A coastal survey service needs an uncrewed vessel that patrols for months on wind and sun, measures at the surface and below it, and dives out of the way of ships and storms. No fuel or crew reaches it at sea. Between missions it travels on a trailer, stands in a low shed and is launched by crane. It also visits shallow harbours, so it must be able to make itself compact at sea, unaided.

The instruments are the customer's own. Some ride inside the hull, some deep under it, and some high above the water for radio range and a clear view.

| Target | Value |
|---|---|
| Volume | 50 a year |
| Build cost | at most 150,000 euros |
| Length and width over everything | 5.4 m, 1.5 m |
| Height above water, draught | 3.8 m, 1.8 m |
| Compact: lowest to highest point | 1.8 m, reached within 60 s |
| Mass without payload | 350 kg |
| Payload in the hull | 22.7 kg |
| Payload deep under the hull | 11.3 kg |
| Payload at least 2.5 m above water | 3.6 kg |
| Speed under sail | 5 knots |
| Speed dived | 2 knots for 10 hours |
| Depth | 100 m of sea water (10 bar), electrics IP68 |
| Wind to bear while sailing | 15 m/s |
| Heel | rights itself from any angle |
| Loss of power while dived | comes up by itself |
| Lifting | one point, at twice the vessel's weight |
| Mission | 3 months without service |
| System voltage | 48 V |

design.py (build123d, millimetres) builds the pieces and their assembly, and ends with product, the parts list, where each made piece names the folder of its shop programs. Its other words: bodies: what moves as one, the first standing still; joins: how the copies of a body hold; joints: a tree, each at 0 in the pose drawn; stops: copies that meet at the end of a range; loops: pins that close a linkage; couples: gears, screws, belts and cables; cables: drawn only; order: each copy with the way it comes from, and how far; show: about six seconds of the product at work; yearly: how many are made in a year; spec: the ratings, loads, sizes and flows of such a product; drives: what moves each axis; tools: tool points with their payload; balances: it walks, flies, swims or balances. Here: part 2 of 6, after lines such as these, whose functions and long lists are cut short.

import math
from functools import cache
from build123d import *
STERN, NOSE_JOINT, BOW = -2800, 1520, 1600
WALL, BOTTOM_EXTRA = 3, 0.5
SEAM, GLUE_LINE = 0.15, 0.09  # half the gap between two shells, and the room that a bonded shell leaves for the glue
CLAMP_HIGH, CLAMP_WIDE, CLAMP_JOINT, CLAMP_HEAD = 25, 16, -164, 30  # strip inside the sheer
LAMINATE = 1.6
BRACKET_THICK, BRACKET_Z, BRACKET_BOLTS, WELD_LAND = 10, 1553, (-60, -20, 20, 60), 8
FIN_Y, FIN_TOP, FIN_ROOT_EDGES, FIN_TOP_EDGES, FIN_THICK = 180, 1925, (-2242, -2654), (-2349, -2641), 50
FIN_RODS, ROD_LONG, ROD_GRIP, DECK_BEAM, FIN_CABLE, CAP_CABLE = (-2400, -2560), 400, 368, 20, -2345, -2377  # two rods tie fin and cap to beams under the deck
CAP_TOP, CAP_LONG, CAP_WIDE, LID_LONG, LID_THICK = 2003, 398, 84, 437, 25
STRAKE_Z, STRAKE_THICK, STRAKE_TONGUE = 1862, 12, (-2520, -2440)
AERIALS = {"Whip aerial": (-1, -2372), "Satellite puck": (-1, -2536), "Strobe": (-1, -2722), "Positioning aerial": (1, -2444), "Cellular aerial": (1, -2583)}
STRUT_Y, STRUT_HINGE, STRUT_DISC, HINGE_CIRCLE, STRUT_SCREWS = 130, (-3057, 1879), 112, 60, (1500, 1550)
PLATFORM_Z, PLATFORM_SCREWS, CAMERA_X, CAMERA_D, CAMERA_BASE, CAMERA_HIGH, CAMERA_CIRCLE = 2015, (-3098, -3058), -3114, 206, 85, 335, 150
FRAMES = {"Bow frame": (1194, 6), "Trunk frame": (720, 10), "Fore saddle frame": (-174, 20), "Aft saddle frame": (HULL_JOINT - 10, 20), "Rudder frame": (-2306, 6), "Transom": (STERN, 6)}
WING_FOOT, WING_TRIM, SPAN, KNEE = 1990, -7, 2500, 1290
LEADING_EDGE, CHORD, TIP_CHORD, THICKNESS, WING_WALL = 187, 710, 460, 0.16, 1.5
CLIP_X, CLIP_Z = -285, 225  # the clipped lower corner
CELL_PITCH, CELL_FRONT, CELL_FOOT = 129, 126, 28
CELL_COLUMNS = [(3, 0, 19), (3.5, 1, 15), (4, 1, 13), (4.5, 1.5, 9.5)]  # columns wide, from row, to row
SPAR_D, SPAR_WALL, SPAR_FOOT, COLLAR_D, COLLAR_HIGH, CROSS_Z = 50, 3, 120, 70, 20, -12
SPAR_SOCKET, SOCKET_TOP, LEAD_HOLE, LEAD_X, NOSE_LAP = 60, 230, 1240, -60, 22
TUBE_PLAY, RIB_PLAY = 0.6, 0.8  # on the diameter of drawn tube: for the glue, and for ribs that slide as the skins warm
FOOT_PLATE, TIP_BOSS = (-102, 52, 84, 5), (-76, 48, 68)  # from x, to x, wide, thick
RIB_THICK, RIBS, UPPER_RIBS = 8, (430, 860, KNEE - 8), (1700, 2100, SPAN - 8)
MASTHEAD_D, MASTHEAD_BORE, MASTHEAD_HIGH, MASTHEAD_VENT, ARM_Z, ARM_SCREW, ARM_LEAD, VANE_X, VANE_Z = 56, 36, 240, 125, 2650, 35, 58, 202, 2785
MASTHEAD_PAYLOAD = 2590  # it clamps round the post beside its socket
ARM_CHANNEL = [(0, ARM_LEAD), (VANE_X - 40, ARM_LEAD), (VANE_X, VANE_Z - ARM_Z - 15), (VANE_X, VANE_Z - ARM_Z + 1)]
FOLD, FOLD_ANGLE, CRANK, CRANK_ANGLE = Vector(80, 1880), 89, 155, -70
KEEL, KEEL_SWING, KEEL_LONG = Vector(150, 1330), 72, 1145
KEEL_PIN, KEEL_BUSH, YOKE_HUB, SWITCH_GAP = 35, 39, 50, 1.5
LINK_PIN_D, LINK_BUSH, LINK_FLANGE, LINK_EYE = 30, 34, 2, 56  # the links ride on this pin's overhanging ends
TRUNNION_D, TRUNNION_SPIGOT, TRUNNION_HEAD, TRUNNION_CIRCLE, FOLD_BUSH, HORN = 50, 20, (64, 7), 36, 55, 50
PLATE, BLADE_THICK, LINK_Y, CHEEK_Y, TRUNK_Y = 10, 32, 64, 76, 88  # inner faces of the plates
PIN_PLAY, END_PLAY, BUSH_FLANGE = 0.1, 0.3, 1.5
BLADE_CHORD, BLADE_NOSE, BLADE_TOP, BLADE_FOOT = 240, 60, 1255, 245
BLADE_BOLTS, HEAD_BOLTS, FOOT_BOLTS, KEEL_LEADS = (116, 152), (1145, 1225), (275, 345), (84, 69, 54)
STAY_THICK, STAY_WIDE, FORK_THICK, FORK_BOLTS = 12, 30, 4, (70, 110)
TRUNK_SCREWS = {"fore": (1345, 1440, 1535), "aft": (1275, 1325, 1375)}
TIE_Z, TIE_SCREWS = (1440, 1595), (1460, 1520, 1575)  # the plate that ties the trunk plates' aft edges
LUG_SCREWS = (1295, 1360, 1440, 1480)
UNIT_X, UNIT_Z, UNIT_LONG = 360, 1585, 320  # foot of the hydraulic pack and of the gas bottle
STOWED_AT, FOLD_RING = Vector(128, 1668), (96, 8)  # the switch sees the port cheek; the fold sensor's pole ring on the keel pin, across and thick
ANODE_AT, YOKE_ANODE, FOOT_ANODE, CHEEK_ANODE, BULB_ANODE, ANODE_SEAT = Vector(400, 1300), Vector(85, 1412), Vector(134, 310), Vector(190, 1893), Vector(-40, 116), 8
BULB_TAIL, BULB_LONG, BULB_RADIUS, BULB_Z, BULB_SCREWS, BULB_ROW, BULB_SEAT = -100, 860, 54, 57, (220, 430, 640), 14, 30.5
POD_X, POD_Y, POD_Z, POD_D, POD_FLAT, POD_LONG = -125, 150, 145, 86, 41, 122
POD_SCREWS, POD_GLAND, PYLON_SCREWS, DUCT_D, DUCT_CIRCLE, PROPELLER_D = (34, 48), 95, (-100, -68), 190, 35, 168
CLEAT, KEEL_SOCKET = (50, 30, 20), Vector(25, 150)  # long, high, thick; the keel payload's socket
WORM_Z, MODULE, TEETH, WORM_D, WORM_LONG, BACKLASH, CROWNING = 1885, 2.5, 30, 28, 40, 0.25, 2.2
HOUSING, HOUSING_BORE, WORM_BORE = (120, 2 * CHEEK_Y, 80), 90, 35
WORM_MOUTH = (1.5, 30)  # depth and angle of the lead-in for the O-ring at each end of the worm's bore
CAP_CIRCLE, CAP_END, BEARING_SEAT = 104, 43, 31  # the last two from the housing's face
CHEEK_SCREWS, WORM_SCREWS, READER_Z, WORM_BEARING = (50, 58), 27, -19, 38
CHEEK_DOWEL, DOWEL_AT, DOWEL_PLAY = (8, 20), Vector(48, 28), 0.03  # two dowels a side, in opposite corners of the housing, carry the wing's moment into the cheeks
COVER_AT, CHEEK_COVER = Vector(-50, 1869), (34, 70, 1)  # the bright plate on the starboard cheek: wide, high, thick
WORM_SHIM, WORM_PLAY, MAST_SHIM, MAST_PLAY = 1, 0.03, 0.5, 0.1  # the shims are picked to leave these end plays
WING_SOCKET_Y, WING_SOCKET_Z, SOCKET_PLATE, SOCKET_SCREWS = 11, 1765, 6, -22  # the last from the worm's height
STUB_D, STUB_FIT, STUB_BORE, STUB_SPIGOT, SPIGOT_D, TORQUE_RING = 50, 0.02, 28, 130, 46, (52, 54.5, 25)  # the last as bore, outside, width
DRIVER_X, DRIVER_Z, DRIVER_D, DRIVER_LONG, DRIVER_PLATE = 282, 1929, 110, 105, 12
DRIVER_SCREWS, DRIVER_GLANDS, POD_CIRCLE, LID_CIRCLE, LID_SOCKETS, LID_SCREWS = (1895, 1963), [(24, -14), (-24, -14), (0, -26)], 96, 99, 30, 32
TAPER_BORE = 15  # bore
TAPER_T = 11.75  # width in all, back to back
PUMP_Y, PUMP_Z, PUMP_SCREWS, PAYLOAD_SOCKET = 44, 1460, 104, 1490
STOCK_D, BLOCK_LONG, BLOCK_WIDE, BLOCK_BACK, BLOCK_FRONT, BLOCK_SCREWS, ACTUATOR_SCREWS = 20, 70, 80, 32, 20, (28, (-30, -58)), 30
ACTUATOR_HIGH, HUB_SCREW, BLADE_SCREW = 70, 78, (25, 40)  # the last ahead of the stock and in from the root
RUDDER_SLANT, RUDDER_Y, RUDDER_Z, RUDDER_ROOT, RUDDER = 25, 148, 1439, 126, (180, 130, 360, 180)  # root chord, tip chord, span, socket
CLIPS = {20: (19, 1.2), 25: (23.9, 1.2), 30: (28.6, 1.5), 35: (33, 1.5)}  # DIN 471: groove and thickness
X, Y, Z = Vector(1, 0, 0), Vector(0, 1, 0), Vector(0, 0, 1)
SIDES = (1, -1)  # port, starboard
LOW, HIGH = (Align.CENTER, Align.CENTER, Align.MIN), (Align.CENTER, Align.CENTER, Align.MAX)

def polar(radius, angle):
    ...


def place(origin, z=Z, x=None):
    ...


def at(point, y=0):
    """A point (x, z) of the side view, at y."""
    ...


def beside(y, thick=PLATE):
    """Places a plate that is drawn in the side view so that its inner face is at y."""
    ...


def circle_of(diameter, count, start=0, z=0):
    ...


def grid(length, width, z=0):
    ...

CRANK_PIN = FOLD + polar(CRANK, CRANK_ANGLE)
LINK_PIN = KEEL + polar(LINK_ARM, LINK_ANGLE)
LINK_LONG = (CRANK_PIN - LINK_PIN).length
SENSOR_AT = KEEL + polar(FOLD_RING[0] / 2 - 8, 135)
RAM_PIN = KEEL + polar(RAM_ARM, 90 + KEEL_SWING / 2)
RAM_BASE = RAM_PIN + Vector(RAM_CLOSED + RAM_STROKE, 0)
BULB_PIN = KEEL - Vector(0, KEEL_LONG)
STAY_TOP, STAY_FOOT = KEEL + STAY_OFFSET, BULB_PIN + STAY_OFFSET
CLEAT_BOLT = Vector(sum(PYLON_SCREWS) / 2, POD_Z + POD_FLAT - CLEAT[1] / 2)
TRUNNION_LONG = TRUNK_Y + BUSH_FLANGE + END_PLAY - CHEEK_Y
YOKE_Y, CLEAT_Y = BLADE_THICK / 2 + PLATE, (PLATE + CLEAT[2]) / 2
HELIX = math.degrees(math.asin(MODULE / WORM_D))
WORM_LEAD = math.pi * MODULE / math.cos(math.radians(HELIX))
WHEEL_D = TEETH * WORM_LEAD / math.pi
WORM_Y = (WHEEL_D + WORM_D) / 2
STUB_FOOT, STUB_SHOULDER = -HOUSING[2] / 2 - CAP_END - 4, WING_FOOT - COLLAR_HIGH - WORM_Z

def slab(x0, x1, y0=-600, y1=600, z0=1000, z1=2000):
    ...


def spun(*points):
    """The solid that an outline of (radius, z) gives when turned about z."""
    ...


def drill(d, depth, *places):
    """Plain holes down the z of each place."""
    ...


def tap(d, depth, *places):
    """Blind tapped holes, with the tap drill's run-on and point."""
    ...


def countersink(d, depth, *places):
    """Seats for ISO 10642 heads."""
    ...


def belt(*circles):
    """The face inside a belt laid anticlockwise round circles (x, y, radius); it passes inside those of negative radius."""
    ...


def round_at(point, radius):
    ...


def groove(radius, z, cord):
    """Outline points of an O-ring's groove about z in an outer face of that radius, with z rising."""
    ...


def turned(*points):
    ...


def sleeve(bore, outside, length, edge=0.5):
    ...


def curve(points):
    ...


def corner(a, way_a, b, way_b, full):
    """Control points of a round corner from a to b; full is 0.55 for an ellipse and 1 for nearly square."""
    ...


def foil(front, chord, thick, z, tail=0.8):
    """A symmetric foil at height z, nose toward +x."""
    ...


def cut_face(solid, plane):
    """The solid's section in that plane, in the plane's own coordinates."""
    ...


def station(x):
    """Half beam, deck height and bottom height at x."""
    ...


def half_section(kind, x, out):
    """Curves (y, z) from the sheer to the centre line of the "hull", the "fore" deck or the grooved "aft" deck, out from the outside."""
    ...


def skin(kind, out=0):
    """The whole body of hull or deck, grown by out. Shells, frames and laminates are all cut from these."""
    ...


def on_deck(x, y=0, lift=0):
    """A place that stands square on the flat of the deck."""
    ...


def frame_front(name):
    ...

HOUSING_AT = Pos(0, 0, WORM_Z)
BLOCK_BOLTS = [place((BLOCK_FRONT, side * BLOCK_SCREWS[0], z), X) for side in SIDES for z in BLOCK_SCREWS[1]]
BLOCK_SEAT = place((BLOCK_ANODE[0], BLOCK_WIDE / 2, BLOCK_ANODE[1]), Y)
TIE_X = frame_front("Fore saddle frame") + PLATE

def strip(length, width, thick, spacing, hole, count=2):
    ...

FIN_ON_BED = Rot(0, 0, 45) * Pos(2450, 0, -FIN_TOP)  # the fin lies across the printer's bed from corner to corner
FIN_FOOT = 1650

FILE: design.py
def fin_body(inset, top):
    rows = [(FIN_ROOT_EDGES, FIN_THICK, FIN_FOOT), (FIN_TOP_EDGES, 0.9 * FIN_THICK, top)]
    return Solid.make_loft([foil(front - 1.3 * inset, front - back - 8 * inset, thick - 2 * inset, z, 1.2) for (front, back), thick, z in rows])


def rod_seat(x):
    """The seat of a fin rod's upper nut, in the cap; the rod stands square on the deck."""
    return on_deck(x, 0, FIN_TOP + 12 - station(x).Y)


@cache
def make_fin():
    with BuildPart() as hollow:
        add(Pos(0, 0, -0.1) * fin_body(3, FIN_TOP - 5))
        for x in FIN_RODS:  # each rod's boss spreads to the full width of the root
            with BuildSketch(Plane(on_deck(x) * Plane.YZ.location)):
                Polygon((-30, -40), (30, -40), (30, 4), (9, 34), (9, 300), (-9, 300), (-9, 34), (-30, 4), align=None)
            extrude(amount=9, both=True, mode=Mode.SUBTRACT)
    with BuildPart() as blank:
        add(fin_body(0, FIN_TOP))
        add(hollow.part, mode=Mode.SUBTRACT)
        add(Pos(0, -FIN_Y, 0.08) * skin("aft"), mode=Mode.SUBTRACT)  # bonded to the deck
        add(slab(*STRAKE_TONGUE, z0=STRAKE_Z - 0.05, z1=STRAKE_Z + STRAKE_THICK + 0.05), mode=Mode.SUBTRACT)
        drill(9, ROD_GRIP, *(rod_seat(x) for x in FIN_RODS))
        drill(14, 8, Pos(CAP_CABLE, 0, FIN_TOP))
    with BuildPart() as part:
        add(FIN_ON_BED * blank.part)
    return part.part


def deck_beam_holes():
    return [Pos(side * FIN_Y, -WALL, 0) * Rot(-90, 0, 0) for side in SIDES]


@cache
def make_deck_beam(x):
    """Spans the stern deck under both fins; x is to port, and y is up from the deck's outside."""
    def lowered(at_x):
        curves = half_section("aft", at_x, -WALL - 0.2)
        return [[p - Y * (curves[2][0].Y + WALL + 0.03) for p in c] for c in curves]

    shoulder, groove_curves = lowered(x - DECK_BEAM / 2)[1], lowered(x + DECK_BEAM)[3:]
    inside, floor = shoulder[0].X - CLAMP_WIDE - 3, FIN_TOP + 12 - station(x).Y - ROD_GRIP
    with BuildPart() as part:
        with BuildSketch():
            with BuildLine():
                Polyline((0, floor), (inside, floor), (inside, shoulder[0].Y), shoulder[0])
                for points in (shoulder, *groove_curves):
                    Bezier(*points)
                Line(shoulder[-1], groove_curves[0][0])
                Line(groove_curves[-1][-1], (0, floor))
            make_face()
            with Locations((FIN_Y - 50, floor / 2 - 4), (FIN_Y + 48, floor / 2 - 4)):
                Circle(25, mode=Mode.SUBTRACT)
            mirror(about=Plane.YZ)
        extrude(amount=DECK_BEAM / 2, both=True)
        drill(9, ROD_GRIP, *deck_beam_holes())
    return part.part


def cap_plan(length, width, nose, tail):
    front = FIN_TOP_EDGES[0]
    return belt((front - nose, width / 2 - nose, nose), (front - 250, width / 2 - 30, 30), (front - length + tail, 10, tail),
                (front - length + tail, -10, tail), (front - 250, 30 - width / 2, 30), (front - nose, nose - width / 2, nose))


@cache
def make_fin_cap():
    front, back = FIN_TOP_EDGES
    with BuildPart() as part:
        for inset, mode in ((0, Mode.ADD), (4, Mode.SUBTRACT)):
            with BuildPart(mode=mode):
                with BuildSketch(Plane.XZ):
                    Polygon((front, FIN_TOP + 1.5 * inset), (front, CAP_TOP), (front - CAP_LONG, CAP_TOP), (front - CAP_LONG, FIN_TOP + 50 + 1.5 * inset), (back, FIN_TOP + 1.5 * inset), align=None)
                extrude(amount=CAP_WIDE, both=True)
                extrude(Pos(-inset, 0, FIN_TOP) * cap_plan(CAP_LONG - 2 * inset, CAP_WIDE - 2 * inset, 14 - inset, 14 - inset), 100, dir=Z, mode=Mode.INTERSECT)
        with Locations(*(rod_seat(x) for x in FIN_RODS)):
            Cylinder(12, 9, align=HIGH)
        drill(9, 15, *(rod_seat(x) for x in FIN_RODS))
        drill(14, 8, Pos(CAP_CABLE, 0, FIN_TOP + 6))
    return part.part


@cache
def make_fin_lid(side):
    with BuildPart() as part:
        extrude(cap_plan(LID_LONG, CAP_WIDE, 14, 12), LID_THICK, dir=Z)
        drill(12, LID_THICK, *(Pos(x, 0, LID_THICK) for s, x in AERIALS.values() if s == side))
        drill(6, LID_THICK, Pos(-2650, 0, LID_THICK))  # lets the air out of fin and cap in a dive
    return part.part


@cache
def make_strake():
    back, front = STRAKE_TONGUE
    with BuildPart() as part:
        with BuildSketch():
            add(belt((-2625, 0, 0), (-2372, 0, 0), (-2380, 30, 8), (-2590, 205, 15), (-2682, 212, 8)))
            add(Face(foil(-2324, 324, 47.5, 0, 2)), mode=Mode.SUBTRACT)
            with Locations(((back + front) / 2, 6)):
                Rectangle(front - back - 0.4, 50)
        extrude(amount=STRAKE_THICK, dir=Z)
    return part.part


def hinge_screws():
    return [Pos(STRUT_HINGE[0], STRUT_HINGE[1] + side * HINGE_CIRCLE / 2, PLATE) for side in SIDES]


@cache
def make_strut():
    with BuildPart() as part:
        with BuildSketch():
            with Locations(STRUT_HINGE):
                Circle(STRUT_DISC / 2)
            add(belt((STERN, 1480, 0), (STERN, 1570, 0), (-2882, 1562, 8), (-2850, 1488, 8)))
            for low, high in (((-2825, 1520), (-3008, 1866)), ((-2860, 1520), (-3040, 1860)), ((-2895, 1652), (-2924, 1640))):
                add(belt((*low, 7.5), (*high, 7.5)))
        extrude(amount=PLATE, dir=Z)
        drill(8, PLATE, *hinge_screws())
        tap(6, 14, *(place((STERN, z, PLATE / 2), X) for z in STRUT_SCREWS))
    return part.part


@cache
def make_strut_arm():
    middle = sum(PLATFORM_SCREWS) / 2
    with BuildPart() as part:
        with BuildSketch():
            with Locations(STRUT_HINGE):
                Circle(STRUT_DISC / 2)
            for low, high in ((-28, -8), (26, 8)):
                add(belt((STRUT_HINGE[0] + low, STRUT_HINGE[1] + 30, 7.5), (middle + high, PLATFORM_Z - 15, 7.5)))
            with Locations((middle, PLATFORM_Z - 12)):
                Rectangle(60, 24)
        extrude(amount=PLATE, dir=Z)
        drill(9, PLATE, *hinge_screws())
        tap(6, 14, *(place((x, PLATFORM_Z, PLATE / 2), Y) for x in PLATFORM_SCREWS))
    return part.part


@cache
def make_strut_disc():
    with BuildPart() as part:
        add(spun((0, 0), (STRUT_DISC / 2 - 0.5, 0), (STRUT_DISC / 2, 0.5), (STRUT_DISC / 2, PLATE - 3), (STRUT_DISC / 2 - 3, PLATE), (0, PLATE)))
        countersink(8, PLATE, *circle_of(HINGE_CIRCLE, 2, 90, PLATE))
    return part.part


@cache
def make_platform():
    with BuildPart() as part:
        with BuildSketch():
            RectangleRounded(CAMERA_D, 2 * (STRUT_Y + 3 * PLATE), 25)
            Circle(CAMERA_CIRCLE / 2 - 15, mode=Mode.SUBTRACT)
        extrude(amount=PLATE)
        drill(6.6, PLATE, *circle_of(CAMERA_CIRCLE, 4, 45, PLATE), *(Pos(x - CAMERA_X, side * (STRUT_Y + 1.5 * PLATE), PLATE) for side in SIDES for x in PLATFORM_SCREWS))
    return part.part


# ---------------------------------------------------------------- Wing


def wing_section(z, out):
    """The port half of the foil at height z, grown by out, and carried on 8 past the middle plane."""
    chord = CHORD + (TIP_CHORD - CHORD) * max(z - KNEE, 0) / (SPAN - KNEE)
    rise, fall = Vector(-0.06, 1), Vector(-0.44, -THICKNESS / 2).normalized()
    nose, crest = Vector(LEADING_EDGE + out, 0), Vector(LEADING_EDGE - 0.3 * chord, THICKNESS * chord / 2 + out)
    tail = Vector(LEADING_EDGE - chord, 0) + Vector(fall.Y, -fall.X) * out
    start, end = nose - rise * (8 + out), tail + fall * ((8 + out + tail.Y) / -fall.Y)
    curves = [[start, nose], corner(nose, rise, crest, -X, 0.56 + 4.5 * out / chord), corner(crest, -X, tail, fall, 0.62), [tail, end], [end, start]]
    return Wire([curve([p + Z * z for p in c]) for c in curves])


@cache
def wing_body(out=0):
    return Solid.make_loft([wing_section(z, out) for z in (-20, KNEE, SPAN + 20)], ruled=True)


def clip_plane():
    rise = Vector(LEADING_EDGE - CHORD - CLIP_X, 0, CLIP_Z).normalized()
    return Plane((CLIP_X, 0, 0), rise, (rise.Z, 0, -rise.X))


def wing_outline(plane, out=-WING_WALL):
    """The whole foil in a plane across the wing."""
    half = cut_face(wing_body(out) & slab(-700, 300, 0, 100, -30, 2600), plane)
    flank = [edge for edge in half.edges() if abs(edge.center().Y) > 0.01]
    return Face(Wire([*flank, *(edge.mirror(Plane.XZ) for edge in flank)]))


@cache
def make_wing_skin(side):
    if side < 0:
        return mirror(make_wing_skin(1), Plane.XZ)
    with BuildPart() as part:
        add(wing_body())
        add(slab(-700, 300, GLUE_LINE, 100, 0, SPAN - SEAM), mode=Mode.INTERSECT)
        add(wing_body(-WING_WALL), mode=Mode.SUBTRACT)
        split(bisect_by=clip_plane(), keep=Keep.TOP)
        drill(10, 20, place((LEAD_X, THICKNESS * CHORD / 2 + 2, LEAD_HOLE), Y))
    return part.part


@cache
def make_nose_strip():
    """Laps both skins inside the leading edge, from the root rib to the tip rib."""
    with BuildPart() as part:
        add(wing_body(-WING_WALL))
        add(slab(LEADING_EDGE - NOSE_LAP, 300, 0, 100, RIB_THICK + 1, UPPER_RIBS[-1] - 1), mode=Mode.INTERSECT)
        add(wing_body(-2 * WING_WALL), mode=Mode.SUBTRACT)
        mirror(about=Plane.XZ)
    return part.part


@cache
def make_wing_laminate(side):
    if side < 0:
        return mirror(make_wing_laminate(1), Plane.XZ)
    corners = {(c, r) for columns, low, high in CELL_COLUMNS for c in range(1, math.ceil(columns)) for r in range(math.floor(low) + 1, math.ceil(high))}
    with BuildPart() as part:
        with BuildSketch(Plane.XZ.offset(-1)):
            for columns, low, high in CELL_COLUMNS:
                with Locations((CELL_FRONT, CELL_FOOT + low * CELL_PITCH)):
                    Rectangle(columns * CELL_PITCH, (high - low) * CELL_PITCH, align=(Align.MAX, Align.MIN))
            with Locations(*((CELL_FRONT - c * CELL_PITCH, CELL_FOOT + r * CELL_PITCH) for c, r in sorted(corners))):
                RegularPolygon(11, 4, mode=Mode.SUBTRACT)  # the film is clear between the cells' cropped corners
        extrude(amount=80, dir=Y)
        add(wing_body(LAMINATE), mode=Mode.INTERSECT)
        add(wing_body(), mode=Mode.SUBTRACT)
    return part.part


@cache
def make_rib(z):
    """The rib whose underside is at height z; the lowest and the highest close the wing."""
    outline = wing_outline(Plane.XY.offset(z + RIB_THICK))
    back, closes = outline.bounding_box().min.X + 30, z in (0, UPPER_RIBS[-1])
    with BuildPart() as part:
        with BuildSketch():
            add(outline)
            with Locations((max(back, CLIP_X + 12) if z == 0 else back, 0)):
                Rectangle(400, 200, align=(Align.MAX, Align.CENTER), mode=Mode.SUBTRACT)
            if not closes:
                with Locations((LEADING_EDGE - NOSE_LAP - 1, 0)):
                    Rectangle(50, 200, align=(Align.MIN, Align.CENTER), mode=Mode.SUBTRACT)
            Circle((SPAR_SOCKET + 0.3 if z == 0 else SPAR_D + RIB_PLAY) / 2, mode=Mode.SUBTRACT)
            for x, d in ((85, 20), (-150, 20)) if closes else ((85, 44), (-90, 50), (-165, 40)):
                with Locations((x, 0)):
                    Circle(d / 2, mode=Mode.SUBTRACT)
        extrude(amount=RIB_THICK, dir=Z)
    return part.part


@cache
def make_corner_rib():
    outline = wing_outline(clip_plane())
    with BuildPart() as part:
        with BuildSketch():
            add(outline)
            Rectangle(outline.bounding_box().max.X - 35, 200, align=(Align.MIN, Align.CENTER), mode=Mode.INTERSECT)
        extrude(amount=RIB_THICK, dir=Z)
    return part.part


@cache
def make_wing_tip():
    with BuildPart() as part:
        with BuildSketch():
            add(wing_outline(Plane.XY.offset(SPAN), 0))
            with Locations((LEADING_EDGE - TIP_CHORD + 9, 0)):
                Rectangle(100, 100, align=(Align.MAX, Align.CENTER), mode=Mode.SUBTRACT)
            Circle((MASTHEAD_D + RIB_PLAY) / 2, mode=Mode.SUBTRACT)
            with Locations((-150, 0)):
                Circle(6, mode=Mode.SUBTRACT)  # lets the air out in a dive
        extrude(amount=PLATE, dir=Z)
    return part.part


@cache
def make_tip_boss():
    back, front, width = TIP_BOSS
    with BuildPart() as part:
        with BuildSketch():
            add(belt((front - width / 2, 0, width / 2), (back + 24, 0, 24)))
            Circle((MASTHEAD_D + RIB_PLAY) / 2, mode=Mode.SUBTRACT)
        extrude(amount=PLATE, dir=Z)
    return part.part


@cache
def make_foot_plate():
    back, front, width, thick = FOOT_PLATE
    with BuildPart() as part:
        with BuildSketch():
            with Locations(((back + front) / 2, 0)):
                SlotOverall(front - back, width)
            Circle(COLLAR_D / 2 + 0.15, mode=Mode.SUBTRACT)
        extrude(amount=thick)
    return part.part


def cross_holes(z, radius=COLLAR_D / 2):
    return [place((way * radius, 0, z), X * way) for way in SIDES]


SPAR_HOLE = place((-SPAR_D / 2, 0, LEAD_HOLE), -X)  # halfway up and on the neutral axis for side loads


@cache
def make_spar():
    with BuildPart() as part:
        add(Pos(0, 0, SPAR_FOOT) * sleeve(SPAR_D - 2 * SPAR_WALL, SPAR_D, SPAN + PLATE - SPAR_FOOT, 0))
        drill(14, 10, SPAR_HOLE)
    return part.part


@cache
def make_spar_collar():
    """Its lower bore fits the mast stub, and the spar is bonded into the upper one."""
    fit, socket, outside, ring = SPIGOT_D / 2, (SPAR_D + TUBE_PLAY) / 2, SPAR_SOCKET / 2, COLLAR_D / 2
    with BuildPart() as part:
        add(spun((fit + 0.5, -COLLAR_HIGH), (ring - 0.5, -COLLAR_HIGH), (ring, 0.5 - COLLAR_HIGH), (ring, 0), (outside, 0), (outside, SOCKET_TOP - 40), (socket + 2, SOCKET_TOP), (socket + 0.5, SOCKET_TOP),
                 (socket, SOCKET_TOP - 1), (socket, SPAR_FOOT), (fit, SPAR_FOOT), (fit, 0.5 - COLLAR_HIGH)))
        drill(8.2, 20, *cross_holes(CROSS_Z))
    return part.part


POST_SOCKET = Rot(0, 0, 120) * place((MASTHEAD_D / 2, 0, MASTHEAD_PAYLOAD - SPAN - PLATE), X)


@cache
def make_masthead_post():
    spigot, bore, outside = (SPAR_D - TUBE_PLAY) / 2 - SPAR_WALL, MASTHEAD_BORE / 2, MASTHEAD_D / 2
    with BuildPart() as part:
        add(spun((bore, -50), (spigot - 1, -50), (spigot, -48), (spigot, 0), (outside, 0), (outside, MASTHEAD_HIGH - 1), (outside - 1, MASTHEAD_HIGH), (bore, MASTHEAD_HIGH)))
        drill(10, 20, place((outside, 0, ARM_Z - SPAN - PLATE + ARM_LEAD), X), POST_SOCKET)
        drill(5, 20, place((-outside, 0, ARM_Z - SPAN - PLATE + ARM_SCREW), -X))
        drill(6, 20, place((-outside, 0, MASTHEAD_VENT), -X))  # lets the air out of the stowed spar
    return part.part


@cache
def make_masthead_arm():
    """Its origin is on the mast's axis, at the underside of its ring."""
    top = VANE_Z - ARM_Z
    with BuildPart() as part:
        with BuildSketch(Plane.XZ):
            add(belt((20, 0, 0), (VANE_X - 40, ARM_LEAD, 22), (VANE_X + 12, top - 25, 0), (VANE_X + 12, top, 0), (VANE_X - 14, top, 0), (VANE_X - 72, 106, -28), (20, 80, 0)))
        extrude(amount=11, both=True)
        Cylinder(MASTHEAD_D / 2 + 4, 80, align=LOW)
        with Locations((VANE_X, 0, top)):
            add(spun((0, -16), (11.5, -16), (19, -3), (19, 0), (0, 0)))
        drill(MASTHEAD_D + 0.4, 100, Pos(0, 0, 90))
        drill(5.5, 10, place((-MASTHEAD_D / 2 - 5, 0, ARM_SCREW), -X))
        with BuildLine(Plane.XZ) as channel:
            FilletPolyline(*ARM_CHANNEL, radius=15)
        with BuildSketch(Plane.YZ):
            with Locations((0, ARM_LEAD)):
                Circle(5)
        sweep(path=channel.wire(), mode=Mode.SUBTRACT)
    return part.part


# ---------------------------------------------------------------- Trim drive and cradle


def cheek_screws(side):
    """On the outer face of the cheek."""
    spots = [(a * CHEEK_SCREWS[0] / 2, WORM_Z + b * CHEEK_SCREWS[1] / 2) for a in SIDES for b in SIDES] + [(DRIVER_X - DRIVER_PLATE / 2, z) for z in DRIVER_SCREWS]
    return [place((x, side * (CHEEK_Y + PLATE), z), Y * side) for x, z in spots]


def cheek_dowels(side):
    """On the face where housing and cheek meet."""
    return [HOUSING_AT * place(at(DOWEL_AT * way, side * CHEEK_Y), Y * side) for way in SIDES]


def worm_screws(way, lift=0):
    return [place((way * (HOUSING[0] / 2 + lift), WORM_Y, side * WORM_SCREWS), X * way) for side in SIDES]


def socket_screws(lift=0):
    return [place((HOUSING[0] / 2 + lift, side * WING_SOCKET_Y, SOCKET_SCREWS), X) for side in SIDES]


HOUSING_FACES = [Rot(turn, 0, 0) * Pos(0, 0, HOUSING[2] / 2) for turn in (0, 180)]
READER_AT = place((-HOUSING[0] / 2, 0, READER_Z), -X)


@cache
def make_trim_housing():
    depth, angle = WORM_MOUTH
    with BuildPart() as part:
        with BuildSketch(Plane.XY.offset(-HOUSING[2] / 2)):
            Rectangle(*HOUSING[:2])
            Circle(HOUSING_BORE / 2, mode=Mode.SUBTRACT)
        extrude(amount=HOUSING[2])
        chamfer(part.edges().filter_by(GeomType.CIRCLE), 1)
        drill(WORM_BORE, HOUSING[0], place((HOUSING[0] / 2, WORM_Y, 0), X))
        with Locations(*(place((way * HOUSING[0] / 2, WORM_Y, 0), X * way) for way in SIDES)):
            Cone(WORM_BORE / 2, WORM_BORE / 2 + depth * math.tan(math.radians(angle)), depth, align=HIGH, mode=Mode.SUBTRACT)
        drill(12, 20, READER_AT)
        tap(6, 12, *(face * p for face in HOUSING_FACES for p in circle_of(CAP_CIRCLE, 6, 30)))
        tap(6, 16, *(HOUSING_AT.inverse() * p * Pos(0, 0, -PLATE) for side in SIDES for p in cheek_screws(side)[:4]))
        drill(CHEEK_DOWEL[0], CHEEK_DOWEL[1] - PLATE + 1, *(HOUSING_AT.inverse() * p for side in SIDES for p in cheek_dowels(side)))
        tap(5, 10, *worm_screws(1), *worm_screws(-1))
        tap(5, 8, *socket_screws())
    return part.part


@cache
def make_bearing_cap():
    """Holds a 6910 bearing, whose outer ring slides up to a shim, and a 50 x 65 lip seal; z = 0 lies on the housing."""
    spigot, seat = HOUSING_BORE / 2 - 0.03, BEARING_SEAT + MAST_SHIM + MAST_PLAY / 2
    with BuildPart() as part:
        add(spun((37, -12), (spigot - 1, -12), (spigot, -10), *groove(spigot, -5.5, 2.5), (spigot, 0), (58.5, 0), (59, 0.5), (59, 9), (58, 10), (43, 10), (43, CAP_END - 2), (41, CAP_END),
                 (33, CAP_END), (32.5, CAP_END - 1), (32.5, seat), (36.01, seat), (36.01, -11)))
        drill(6.6, 10, *circle_of(CAP_CIRCLE, 6, 30, 10))
    return part.part


def stub_blank(stock=0):
    """z = 0 is the height of the worm; stock is left on the seats for grinding."""
    seat, hub, spigot, bore, shoulder = (STUB_D + STUB_FIT) / 2 + stock, TORQUE_RING[0] / 2 + stock, SPIGOT_D / 2 - 0.04, STUB_BORE / 2, HOUSING[2] / 2 + BEARING_SEAT - 12
    top = STUB_SHOULDER + STUB_SPIGOT
    return turned((bore, STUB_FOOT), (24, STUB_FOOT), (seat, STUB_FOOT + 2 + 2 * stock), (seat, -10), (hub, -10), (hub, 20), (28, 20), (28, shoulder), (seat, shoulder), (seat, STUB_SHOULDER - 1 - 2 * stock),
                  (24.5, STUB_SHOULDER), (spigot, STUB_SHOULDER), (spigot, top - 3), (spigot - 1.5, top), (bore + 2, top), (bore, top - 3))


@cache
def make_mast_stub():
    with BuildPart() as part:
        add(stub_blank())
        drill(8, 15, *cross_holes(WING_FOOT + CROSS_Z - WORM_Z, SPIGOT_D / 2))  # the two short cross bolts leave the bore clear for the cables
    return part.part


@cache
def make_worm_wheel():
    """The throat and the teeth wrap round the worm. The hub is counterbored for the torque ring."""
    pitch, pressure = WHEEL_D / 2, math.atan(math.tan(math.radians(20)) / math.cos(math.radians(HELIX)))
    base, root, tip = pitch * math.cos(pressure), pitch - 1.25 * MODULE, pitch + MODULE
    involute = lambda r: math.tan(a := math.acos(min(base / r, 1))) - a
    half = lambda r, ease: math.degrees((WORM_LEAD / 2 - BACKLASH - ease) / WHEEL_D + involute(pitch) - involute(r))
    radii = [root + (tip + 0.3 - root) * k / 5 for k in range(6)]

    def gap(wrap):
        """A tooth's gap, turned by wrap about the worm's axis."""
        one, other = (Edge.make_spline([polar(r, side * (180 / TEETH - half(r, CROWNING * (wrap / 60) ** 2))) for r in radii]) for side in SIDES)
        outline = Wire([one, Edge.make_line(one @ 1, other @ 1), other, Edge.make_line(other @ 0, one @ 0)])
        return Pos(WORM_Y, WORM_LEAD * wrap / 360, 0) * Rot(0, wrap, 0) * Pos(-WORM_Y, 0, 0) * outline

    bore, ring, floor = TORQUE_RING[0] / 2 + 0.015, TORQUE_RING[1] / 2, TORQUE_RING[2] - 10
    with BuildPart() as part:
        add(spun((ring, -10), (tip - 1, -10), (tip + 0.6, -7), (tip + 0.6, 7), (tip - 1, 10), (33, 10), (33, 19.5), (32.5, 20), (bore + 0.5, 20), (bore, 19.5), (bore, floor), (ring, floor)))
        Torus(WORM_Y, WORM_Y - tip, mode=Mode.SUBTRACT)
        with PolarLocations(0, TEETH, 180 / TEETH):
            add(Solid.make_loft([gap(wrap) for wrap in range(-60, 61, 20)]), mode=Mode.SUBTRACT)
    return part.part


@cache
def make_torque_ring():
    """Its waves are drawn as a plain band, 0.04 tight on both sides."""
    bore, outside, width = TORQUE_RING
    return sleeve(bore - 0.04, outside + 0.04, width - 0.5, 0)


def worm_blank():
    journal, root, tip, end = TAPER_BORE / 2 + 0.006, WORM_D / 2 - 1.25 * MODULE, WORM_D / 2 + MODULE, WORM_BEARING + 11
    return turned((0, -end), (7, -end), (journal, 1 - end), (journal, -WORM_BEARING), (root, -WORM_BEARING), (root, -WORM_LONG / 2 - 3), (tip, 2 - WORM_LONG / 2), (tip, WORM_LONG / 2 - 2),
                  (root, WORM_LONG / 2 + 3), (root, WORM_BEARING), (journal, WORM_BEARING), (journal, end + 8), (7, end + 9), (0, end + 9))


WORM_GAP = round(WORM_LEAD / 2 - 2.5 * MODULE * math.tan(math.radians(20)) + 0.1, 2)  # width of the groove's floor
WORM_SPIGOT = HOUSING[0] / 2 - WORM_BEARING - TAPER_T


@cache
def make_worm():
    """Right-handed, one start; a groove lies toward +x at z = 0."""
    root, depth = WORM_D / 2 - 1.25 * MODULE + 0.02, 2.5 * MODULE
    flank = WORM_GAP / 2 + depth * math.tan(math.radians(20))
    shape = Face(Wire.make_polygon([(root, 0, -WORM_GAP / 2), (root + depth, 0, -flank), (root + depth, 0, flank), (root, 0, WORM_GAP / 2)]))
    turn = Solid.sweep(shape, Wire([Edge.make_helix(WORM_LEAD, WORM_LEAD, WORM_D / 2)]), is_frenet=True)
    with BuildPart() as part:
        add(worm_blank())
        for k in range(-4, 4):
            add(Pos(0, 0, k * WORM_LEAD) * turn, mode=Mode.SUBTRACT)
        with BuildSketch(Plane.YZ):  # takes the gearhead's tang
            with Locations((0, WORM_BEARING + 20)):
                RectangleRounded(5, 15, 0.5)
        extrude(amount=10, both=True, mode=Mode.SUBTRACT)
    return part.part


def worm_cap_blank():
    """Its spigot bears on the shim that sets the taper roller bearings."""
    spigot, tip = WORM_BORE / 2 - 0.03, WORM_SHIM + WORM_PLAY - WORM_SPIGOT
    return turned((0, -8), (14.5, -8), (14.5, tip), (spigot - 0.8, tip), (spigot, tip + 2), *groove(spigot, -5, 2), (spigot, 0), (34, 0), (34, 7.5), (33.5, 8), (0, 8))


@cache
def make_worm_cap():
    with BuildPart() as part:
        add(worm_cap_blank())
        add(slab(-24, 24, -50, 50, -20, 20), mode=Mode.INTERSECT)
        drill(5.5, 8, *circle_of(2 * WORM_SCREWS, 2, 90, 8))
        drill(10, 20, Pos(0, 0, 8))
    return part.part


@cache
def make_stub_spacer():
    return sleeve(STUB_D + 0.1, 56, HOUSING[2] / 2 + BEARING_SEAT - 12 - 28)


@cache
def make_cradle_cheek(side):
    with BuildPart() as part:
        with BuildSketch():
            add(belt(round_at(CRANK_PIN, 28), (268, 1812, 24), (386, 1902, 14), (296, 1969, 15), (266, 1969, 15), (172, 1958, -30), (20, 1956, -28), (-32, 1940, 16), (-72, 1934, 18), (-122, 1890, 18), (-165, 1887, -20), (-196, 1849, 14), (-60, 1826, 20), (50, 1770, -30)))
        extrude(amount=PLATE, dir=Z)
        drill(TRUNNION_SPIGOT, PLATE, Pos(FOLD + Z * PLATE))
        drill(6, PLATE, *(Pos(FOLD) * p for p in circle_of(TRUNNION_CIRCLE, 4, 45, PLATE)))
        drill(20, PLATE, Pos(CRANK_PIN + Z * PLATE))
        countersink(6, PLATE, *(beside(side * CHEEK_Y).inverse() * p for p in cheek_screws(side)))
        drill(CHEEK_DOWEL[0] + DOWEL_PLAY, PLATE, *(beside(side * CHEEK_Y).inverse() * p * Pos(0, 0, PLATE) for p in cheek_dowels(side)))
        if side < 0:
            drill(6, PLATE, Pos(CHEEK_ANODE + Z * PLATE))
    return part.part


@cache
def make_cheek_cover():
    """Thin enough to pass behind the trunk plate's horn as the wing folds."""
    with BuildPart() as part:
        with BuildSketch():
            RectangleRounded(*CHEEK_COVER[:2], 6)
        extrude(amount=CHEEK_COVER[2])
    return part.part


@cache
def make_driver_plate():
    with BuildPart() as part:
        with BuildSketch():
            RectangleRounded(2 * CHEEK_Y, DRIVER_D - 4, 4)
            Circle(38, mode=Mode.SUBTRACT)
        extrude(amount=DRIVER_PLATE)
        drill(5.5, DRIVER_PLATE, *circle_of(POD_CIRCLE, 4, 45, DRIVER_PLATE))
        tap(6, 16, *(place((side * CHEEK_Y, z - DRIVER_Z, DRIVER_PLATE / 2), X * side) for side in SIDES for z in DRIVER_SCREWS))
    return part.part


@cache
def make_driver_pod():
    outside = DRIVER_D / 2
    with BuildPart() as part:
        add(spun((0, 0), (outside - 1, 0), (outside, 1), (outside, DRIVER_LONG - 0.5), (outside - 0.5, DRIVER_LONG), (45, DRIVER_LONG), (44, DRIVER_LONG - 2), (44, 12), (0, 12)))
        drill(10, 12, *(Pos(*spot, 12) for spot in DRIVER_GLANDS))
        tap(5, 12, *(p * Rot(180, 0, 0) for p in circle_of(POD_CIRCLE, 4, 45)), *circle_of(LID_CIRCLE, 6, 0, DRIVER_LONG))
    return part.part


@cache
def make_driver_lid():
    outside, spigot = DRIVER_D / 2, 43.96
    with BuildPart() as part:
        add(spun((0, -12), (spigot - 1, -12), (spigot, -10), *groove(spigot, -6, 2.5), (spigot, 0), (outside - 0.5, 0), (outside, 0.5), (outside, 9), (outside - 1, 10), (0, 10)))
        drill(5.5, 10, *circle_of(LID_CIRCLE, 6, 0, 10))
        drill(10, 22, *(Pos(0, side * LID_SOCKETS, 10) for side in SIDES))
        tap(4, 8, *(place((side * LID_SCREWS, 0, -12), -Z) for side in SIDES))
    return part.part


@cache
def make_trunnion():
    """It is screwed to the cheek and turns in the trunk plate, which its head holds from spreading. z = 0 is the head's underside."""
    journal, spigot, rim, head = (TRUNNION_D - PIN_PLAY) / 2, TRUNNION_SPIGOT / 2 - 0.02, TRUNNION_HEAD[0] / 2, TRUNNION_HEAD[1]
    with BuildPart() as part:
        add(spun((0, -TRUNNION_LONG - 8), (spigot - 1, -TRUNNION_LONG - 8), (spigot, -TRUNNION_LONG - 7), (spigot, -TRUNNION_LONG), (journal - 1, -TRUNNION_LONG), (journal, 1 - TRUNNION_LONG),
                 (journal, 0), (rim - 0.5, 0), (rim, 0.5), (rim, head - 1), (rim - 1, head), (0, head)))
        drill(6.6, head + TRUNNION_LONG, *circle_of(TRUNNION_CIRCLE, 4, 45, head))
    return part.part


@cache
def make_socket_plate():
    """Hangs on the housing's fore face and holds the sockets of the wing's two leads. x is to port, and y is up from the worm."""
    low, high = WING_SOCKET_Z - WORM_Z, SOCKET_SCREWS
    with BuildPart() as part:
        with BuildSketch():
            with Locations((0, (low + high) / 2)):
                RectangleRounded(2 * WING_SOCKET_Y + 24, high - low + 24, 8)
        extrude(amount=SOCKET_PLATE)
        for d, z in ((12, low), (5.5, high)):
            drill(d, SOCKET_PLATE, *(Pos(side * WING_SOCKET_Y, z, SOCKET_PLATE) for side in SIDES))
    return part.part


# ---------------------------------------------------------------- Trunk, linkage and keel


def unit_screws():
    return [Vector(UNIT_X, UNIT_Z) + p.position for p in grid(UNIT_LONG, 36)]

@cache
def make_trunk_plate():
    """The horn that carries the fold is solid. A blow of 1 kN on the wing, which the spar just bears, gives 65 MPa there and moves the pivot by 8."""
    back, front = frame_front("Fore saddle frame"), FRAMES["Trunk frame"][0]
    with BuildPart() as part:
        with BuildSketch():
            add(belt((back, 1255, 0), (470, 1285, 30), (610, 1295, -30), (front, 1325, 0), (front, 1570, 0), (140, 1725, -30), round_at(FOLD, HORN), (TIE_X, TIE_Z[1], 0), (TIE_X, TIE_Z[0] - 1, 0), (back, TIE_Z[0] - 11, 0)))
            add(belt((345, 1365, 30), (530, 1365, 30), (650, 1405, 30), (650, 1485, 30), (345, 1485, 30)), mode=Mode.SUBTRACT)
            for x, z, long, high in ((-40, 1435, 130, 170), (190, 1455, 170, 120), (345, 1583, 270, 62)):
                with Locations((x, z)):
                    RectangleRounded(long, high, 30, mode=Mode.SUBTRACT)
        extrude(amount=PLATE, dir=Z)
        holes = {KEEL_BUSH: [KEEL], FOLD_BUSH: [FOLD], 12: [LINK_PIN, STOWED_AT, SENSOR_AT], 6: [*unit_screws(), ANODE_AT]}
        for d, spots in holes.items():
            drill(d, PLATE, *(Pos(spot + Z * PLATE) for spot in spots))
        edges = ((front, X, TRUNK_SCREWS["fore"]), (back, -X, TRUNK_SCREWS["aft"]), (TIE_X, -X, TIE_SCREWS))
        tap(6, 18, *(place((x, z, PLATE / 2), way) for x, way, rows in edges for z in rows))
    return part.part


def tie_screws():
    return [place((TIE_X - PLATE, side * (TRUNK_Y + PLATE / 2), z), -X) for side in SIDES for z in TIE_SCREWS]


TRUNK_TIE = place((TIE_X, 0, 0), -X, -Y)


@cache
def make_trunk_tie():
    """Braces the two trunk plates against side loads, and takes the fore bracket's screws. It is drawn from aft."""
    low, high = TIE_Z
    with BuildPart() as part:
        with BuildSketch():
            with Locations((0, (low + high) / 2)):
                RectangleRounded(2 * TRUNK_Y + 32, high - low, 6)
            with Locations((0, PAYLOAD_SOCKET + 4)):
                RectangleRounded(124, 68, 30, mode=Mode.SUBTRACT)
        extrude(amount=PLATE)
        drill(8, PLATE, *(Pos(y, BRACKET_Z, PLATE) for y in BRACKET_BOLTS))
        countersink(6, PLATE, *(TRUNK_TIE.inverse() * p for p in tie_screws()))
    return part.part


@cache
def make_trunk_backing():
    low, middle, high = TRUNK_SCREWS["aft"]
    return strip(high - low + 24, 24, 6, middle - low, 6.6, 3)


@cache
def make_trunk_lug():
    front = FRAMES["Trunk frame"][0]
    with BuildPart() as part:
        extrude(belt((front, 1278, 0), (front, 1500, 0), round_at(RAM_BASE, 26), (622, 1385, -25), round_at(STAY_TOP, 24)), PLATE, dir=Z)
        drill(25, PLATE, Pos(RAM_BASE + Z * PLATE))
        drill(20, PLATE, Pos(STAY_TOP + Z * PLATE))
        tap(6, 18, *(place((front, z, PLATE / 2), X) for z in LUG_SCREWS))
    return part.part


def blade_bolts(rows):
    return [Vector(x, z) for x in BLADE_BOLTS for z in rows]


@cache
def make_yoke():
    with BuildPart() as part:
        extrude(belt(round_at(KEEL, YOKE_HUB), round_at(RAM_PIN, 32), round_at(LINK_PIN, 26), (50, 1225, -45), *((x, HEAD_BOLTS[0], 19) for x in BLADE_BOLTS)), PLATE, dir=Z)
        for d, spots in {KEEL_PIN: [KEEL], 25: [RAM_PIN], LINK_PIN_D: [LINK_PIN], 70: [Vector(50, 1355)], 10.5: blade_bolts(HEAD_BOLTS), 6: [YOKE_ANODE]}.items():
            drill(d, PLATE, *(Pos(spot + Z * PLATE) for spot in spots))
    return part.part


@cache
def make_keel_foot():
    with BuildPart() as part:
        extrude(belt(round_at(BULB_PIN, 26), (BLADE_BOLTS[1], FOOT_BOLTS[1], 19), (BLADE_BOLTS[0], FOOT_BOLTS[1], 19), (BLADE_BOLTS[0], FOOT_BOLTS[0], 19)), PLATE, dir=Z)
        drill(20, PLATE, Pos(BULB_PIN + Z * PLATE))
        drill(10.5, PLATE, *(Pos(spot + Z * PLATE) for spot in blade_bolts(FOOT_BOLTS)))
        drill(6, PLATE, Pos(FOOT_ANODE + Z * PLATE))
    return part.part


CABLE_CELL = ((-60, -8, 4), (-60, 8, 4), (-100, 6, 4), (-140, 0, 4), (-100, -6, 4))


@cache
def blade_section():
    """A foil with flat flanks for the cheeks and four cells; the cables run down the last. The pivot line is at x = 0."""
    half, flat_front, flat_back, tail = BLADE_THICK / 2, BLADE_NOSE - 45, BLADE_NOSE - 115, BLADE_NOSE - BLADE_CHORD
    with BuildSketch() as sketch:
        with BuildLine():
            Bezier(*corner(Vector(BLADE_NOSE, 0), Y, Vector(flat_front, half), -X, 0.55))
            Line((flat_front, half), (flat_back, half))
            TangentArc((flat_back, half), (tail, 1.5), tangent=(-1, 0))
            Polyline((tail, 1.5), (tail, 0), (BLADE_NOSE, 0))
        make_face()
        mirror(about=Plane.XZ)
        for cell in (((27, 6, 4), (27, -6, 4), (48, 0, 5)), ((-7, 8, 4), (-7, -8, 4), (12, -8, 4), (12, 8, 4)), ((-47, 8, 4), (-47, -8, 4), (-20, -8, 4), (-20, 8, 4)), CABLE_CELL):
            add(belt(*cell), mode=Mode.SUBTRACT)
    return sketch.face()


@cache
def make_keel_blade():
    with BuildPart() as part:
        extrude(Pos(0, 0, BLADE_FOOT) * blade_section(), BLADE_TOP - BLADE_FOOT, dir=Z)
        drill(10.5, BLADE_THICK, *(place(at(spot, BLADE_THICK / 2) - X * KEEL.X, Y) for spot in blade_bolts(HEAD_BOLTS + FOOT_BOLTS)))
    return part.part


@cache
def make_keel_gland():
    """Holds the three cables off the sawn edge of the blade's cell; they are laid in through slits, and the cell drains behind it."""
    with BuildPart() as part:
        with BuildSketch():
            add(belt(*((x, y, radius - 0.05) for x, y, radius in CABLE_CELL if y)))
            with Locations(*((x - KEEL.X, 0) for x in KEEL_LEADS)):
                Circle(3, mode=Mode.SUBTRACT)
                Rectangle(1, BLADE_THICK, align=(Align.CENTER, Align.MIN), mode=Mode.SUBTRACT)
        extrude(amount=15, dir=Z)
    return part.part


@cache
def make_link():
    """Its origin is the link pin."""
    with BuildPart() as part:
        extrude(belt((0, 0, LINK_EYE / 2), (LINK_LONG, 0, 22)), PLATE, dir=Z)
        drill(LINK_BUSH, PLATE, Pos(0, 0, PLATE))
        drill(23, PLATE, Pos(LINK_LONG, 0, PLATE))
    return part.part


@cache
def make_stay():
    """Its origin is its upper pin."""
    with BuildPart() as part:
        with BuildSketch():
            Circle(22)
            with Locations((0, -(KEEL_LONG - 45) / 2)):
                RectangleRounded(STAY_WIDE, KEEL_LONG - 45, 5)
        extrude(amount=STAY_THICK)
        drill(24, STAY_THICK, Pos(0, 0, STAY_THICK))
        drill(8.5, STAY_THICK, *(Pos(0, z - KEEL_LONG, STAY_THICK) for z in FORK_BOLTS))
    return part.part


@cache
def make_stay_fork():
    with BuildPart() as part:
        extrude(belt((0, 0, 21), (0, FORK_BOLTS[1], STAY_WIDE / 2)), FORK_THICK, dir=Z)
        drill(20, FORK_THICK, Pos(0, 0, FORK_THICK))
        drill(8.5, FORK_THICK, *(Pos(0, z, FORK_THICK) for z in FORK_BOLTS))
    return part.part


# Pins: diameter, and half the width that they span between their circlips
PINS = {"Keel pin": (KEEL_PIN, TRUNK_Y + PLATE), "Ram pin": (25, YOKE_Y), "Link pin": (LINK_PIN_D, LINK_Y + PLATE + LINK_FLANGE), "Crank pin": (20, CHEEK_Y + PLATE), "Short pin": (20, YOKE_Y), "Fork pin": (20, STAY_THICK / 2 + FORK_THICK)}


@cache
def make_pin(name):
    d, grip = PINS[name]
    radius, floor, seat = (d - PIN_PLAY) / 2, CLIPS[d][0] / 2, grip + END_PLAY
    end = [(radius, seat), (floor, seat), (floor, seat + CLIPS[d][1] + 0.1), (radius, seat + CLIPS[d][1] + 0.1), (radius, seat + 3.7), (radius - 1, seat + 4.7), (0, seat + 4.7)]
    return turned(*((r, -z) for r, z in end[::-1]), *end)


@cache
def make_keel_spacer(beside_ring=False):
    return sleeve(KEEL_PIN + 0.2, 47, TRUNK_Y - 2 - YOKE_Y - END_PLAY - FOLD_RING[1] * beside_ring)


@cache
def make_link_spacer():
    return sleeve(LINK_PIN_D + 0.2, LINK_PIN_D + 10, LINK_Y - YOKE_Y - END_PLAY)


@cache
def make_crank_spacer():
    return sleeve(20.5, 30, 2 * (LINK_Y - END_PLAY), 0)


def hat_bush(eye):
    """Centres an eye of that thickness between two cheeks; z = 0 lies on the eye."""
    flange, reach = (BLADE_THICK - eye) / 2 - END_PLAY, eye / 2 - 0.2
    return turned((10.55, -reach), (11.6, -reach), (12.02, 0.8 - reach), (12.02, 0), (18, 0), (18, flange - 0.5), (17.5, flange), (10.55, flange), (10.05, flange - 0.5), (10.05, 0.5 - reach))


@cache
def make_stay_bush():
    return hat_bush(STAY_THICK)


@cache
def make_bulb_bush():
    return hat_bush(PLATE)


@cache
def make_bulb_spine():
    top = POD_Z + POD_FLAT
    with BuildPart() as part:
        extrude(belt((60, 20, 20), (560, 20, 20), (738, BULB_Z, 22), round_at(STAY_FOOT, 22), (560, 150, -36), (225, 150, -36), round_at(BULB_PIN, 26), (70, top + 30, -30), (-110, top, 0), (-90, BULB_Z, 20)), PLATE, dir=Z)
        holes = {24: [BULB_PIN], 23: [STAY_FOOT], 8: [Vector(BULB_TAIL + x, BULB_Z + side * BULB_ROW) for x in BULB_SCREWS for side in SIDES], 6: [BULB_ANODE], 8.5: [CLEAT_BOLT], 10: [KEEL_SOCKET]}
        for d, spots in holes.items():
            drill(d, PLATE, *(Pos(spot + Z * PLATE) for spot in spots))
        tap(6, 14, *(place((x, 0, PLATE / 2), -Y) for x in (160, 260, 360, 460)))  # payload rail
    return part.part


def bulb_blank():
    with BuildPart() as part:
        with BuildSketch():
            with BuildLine():
                Bezier(*corner(Vector(0, 9), Vector(1, 0.3), Vector(330, BULB_RADIUS), X, 0.6))
                Line((330, BULB_RADIUS), (620, BULB_RADIUS))
                Bezier(*corner(Vector(620, BULB_RADIUS), X, Vector(BULB_LONG, 9), Vector(1, -0.9), 0.6))
                Polyline((BULB_LONG, 9), (BULB_LONG, 0), (0, 0), (0, 9))
            make_face()
        revolve(axis=Axis.X, revolution_arc=180)
    return part.part


@cache
def make_bulb_half():
    with BuildPart() as part:
        add(bulb_blank())
        drill(9, BULB_SEAT, *(Pos(x, BULB_ROW, BULB_SEAT) for x in BULB_SCREWS))
        drill(16, BULB_RADIUS - BULB_SEAT, *(Pos(x, BULB_ROW, BULB_RADIUS) for x in BULB_SCREWS))
    return part.part


@cache
def make_pylon():
    with BuildPart() as part:
        with BuildSketch():
            with Locations((sum(PYLON_SCREWS) / 2, 0)):
                SlotOverall(2 * POD_Y + 50, 50, rotation=90)
        extrude(amount=8)
        drill(6.6, 8, *(Pos(x, side * CLEAT_Y, 8) for x in PYLON_SCREWS for side in SIDES), *(Pos(POD_X + x, side * POD_Y, 8) for x in POD_SCREWS for side in SIDES))
    return part.part


@cache
def make_pylon_cleat():
    """One on each side of the spine gives the pylon a seat 50 wide. Its origin is its bolt."""
    length, height, thick = CLEAT
    with BuildPart() as part:
        with BuildSketch():
            RectangleRounded(length, height, 2)
            Circle(4.25, mode=Mode.SUBTRACT)
        extrude(amount=thick)
        tap(6, 14, *(place((x - CLEAT_BOLT.X, height / 2, thick / 2), Y) for x in PYLON_SCREWS))
    return part.part


# ---------------------------------------------------------------- Thrusters, along z from the tail of the pod

TAIL_BEARING, WAVE_ROOM = 16, 4  # a wave spring behind the tail bearing keeps the shaft forward, also going astern, against the nose bearing that takes the thrust
STATOR_Z, NOSE_SPIGOT, POD_STEP = 62, 16, POD_LONG - 7.5  # the mouth is wider than the O-ring, which passes the screw holes untouched
NOSE_SCREWS = [Rot(0, 0, angle) * place((POD_D / 2, 0, POD_LONG - 5), X) for angle in (60, 180, 300)]
HUB_SCREW_AT = place((12, 0, -40), X)


def pod_blank():
    outside = POD_D / 2
    return turned((11.5, 0), (23, 0), (34, 9), (40.5, 18), (outside, 27), (outside, POD_LONG), (36.5, POD_LONG), (36.025, POD_LONG - 0.5), (36.025, POD_STEP), (35.025, POD_STEP - 2), (35.025, STATOR_Z), (33.8, STATOR_Z),
                  (33.8, 55), (15, 55), (15, 25), (14, 24), (14, TAIL_BEARING - WAVE_ROOM), (10, TAIL_BEARING - WAVE_ROOM), (10, 7), (11, 7), (11, 0.8))  # the sea presses the seal onto the shoulder at 7


@cache
def make_thruster_pod():
    with BuildPart() as part:
        add(pod_blank())
        add(slab(POD_FLAT, 60, z0=0, z1=200), mode=Mode.SUBTRACT)
        tap(6, 12, *(place((POD_FLAT, 0, z), X) for z in POD_SCREWS))
        drill(10, 10, place((POD_FLAT, 0, POD_GLAND), X))
        countersink(4, 10, *NOSE_SCREWS)
        tap(4, 8, *(p * Rot(180, 0, 0) for p in circle_of(DUCT_CIRCLE, 3)))
    return part.part


@cache
def make_thruster_nose():
    back, outside = POD_LONG - NOSE_SPIGOT, POD_D / 2
    with BuildPart() as part:
        with BuildSketch(Plane.XZ):
            with BuildLine():
                Polyline((0, POD_LONG + outside + 2), (0, back + 11), (11, back + 11), (11, back + 8), (14, back + 8), (14, back + 0.5), (14.5, back), (34.2, back), (35, back + 1.5),
                         *groove(35, back + 4.5, 2), (35, POD_STEP - 1), (36, POD_STEP + 0.2), (36, POD_LONG), (outside, POD_LONG), (outside, POD_LONG + 2))
                RadiusArc((outside, POD_LONG + 2), (0, POD_LONG + outside + 2), -outside)
            make_face()
        revolve(axis=Axis.Z)
        tap(4, 9, *(p * Pos(0, 0, 36 - outside) for p in NOSE_SCREWS))
    return part.part


def shaft_blank(stock=0):
    """The propeller's seat with its cross hole is thinner than the seal's track, and a cone leads the lip on."""
    seat, back = 6 + stock, POD_LONG - NOSE_SPIGOT
    return turned((0, -46), (4.5, -46), (5, -45), (5, -10), (seat, 4 * stock - 6), (seat, 24), (8, 24), (8, 58), (22, 58), (22, 60), (19.985, 60), (19.985, 81), (19.4, 82), (8, 82), (8, back), (seat, back), (seat, back + 7.5 - stock), (5.5, back + 8), (0, back + 8))


@cache
def make_thruster_shaft():
    with BuildPart() as part:
        add(shaft_blank())
        drill(4, 20, HUB_SCREW_AT)
    return part.part


@cache
def make_propeller():
    rows = [(15, 34, 9), (40, 48, 6), (65, 50, 4), (PROPELLER_D / 2 - 3, 36, 2.8)]  # radius, chord, thickness
    sections = [Plane.YZ.offset(r).location * Pos(0, -25, 0) * Rot(0, 0, math.degrees(math.atan(125 / (2 * math.pi * r)))) * foil(chord / 2, chord, thick, 0, 0.9) for r, chord, thick in rows]
    with BuildPart() as part:
        with Locations((0, 0, -46)):
            Cylinder(20, 36, align=LOW)
        with PolarLocations(0, 3, 60):
            add(Solid.make_loft(sections))
        drill(10.2, 40, Pos(0, 0, -8))
        drill(4.5, 10, HUB_SCREW_AT)
        drill(8, 10, HUB_SCREW_AT * Pos(0, 0, 10))
    return part.part


@cache
def make_duct():
    outside, inside = DUCT_D / 2, PROPELLER_D / 2 + 2
    with BuildPart() as part:
        add(spun((inside + 4, 0), (outside - 1, 0), (outside, -6), (inside + 3, -60), (inside, -60), (inside, -12)))
        with BuildSketch():
            Circle(23)
            with PolarLocations(inside / 2 + 3, 3, 60):
                Rectangle(inside + 6, 10)
            Circle(8, mode=Mode.SUBTRACT)
        extrude(amount=-6)
        drill(4.5, 8, *circle_of(DUCT_CIRCLE, 3))
        drill(8, 20, HUB_SCREW_AT * Pos(0, 0, outside - 12))  # the key reaches the propeller's screw through it
    return part.part


# ---------------------------------------------------------------- Rudders and dive planes


@cache
def make_stock_block():
    """The stock runs along z; the back lies on a frame, and the actuator stands on z = 0."""
    with BuildPart() as part:
        add(slab(-BLOCK_BACK, BLOCK_FRONT, -BLOCK_WIDE / 2, BLOCK_WIDE / 2, -BLOCK_LONG, 0))
        drill(23, BLOCK_LONG, Pos())
        chamfer(part.edges().filter_by(GeomType.CIRCLE), 0.5)
        drill(6.6, BLOCK_BACK + BLOCK_FRONT, *BLOCK_BOLTS)
        tap(6, 12, *(Pos(0, side * ACTUATOR_SCREWS, 0) for side in SIDES))
        tap(6, 10, BLOCK_SEAT)
    return part.part


BLADE_SCREW_AT = place((BLADE_SCREW[0], 0, BLADE_SCREW[1]), X)
RUDDER_AT = Pos(0, 0, -RUDDER_ROOT) * Rot(0, 180, 0)


@cache
def make_rudder_stock():
    with BuildPart() as part:
        with Locations((0, 0, HUB_SCREW + 10)):
            Cylinder((STOCK_D - PIN_PLAY) / 2, HUB_SCREW + 10 + RUDDER_ROOT + RUDDER[3] - 1, align=HIGH)
        chamfer(part.edges().filter_by(GeomType.CIRCLE), 1)
        drill(6, 30, place((12, 0, HUB_SCREW), X))
        drill(8, 40, RUDDER_AT * BLADE_SCREW_AT)
    return part.part
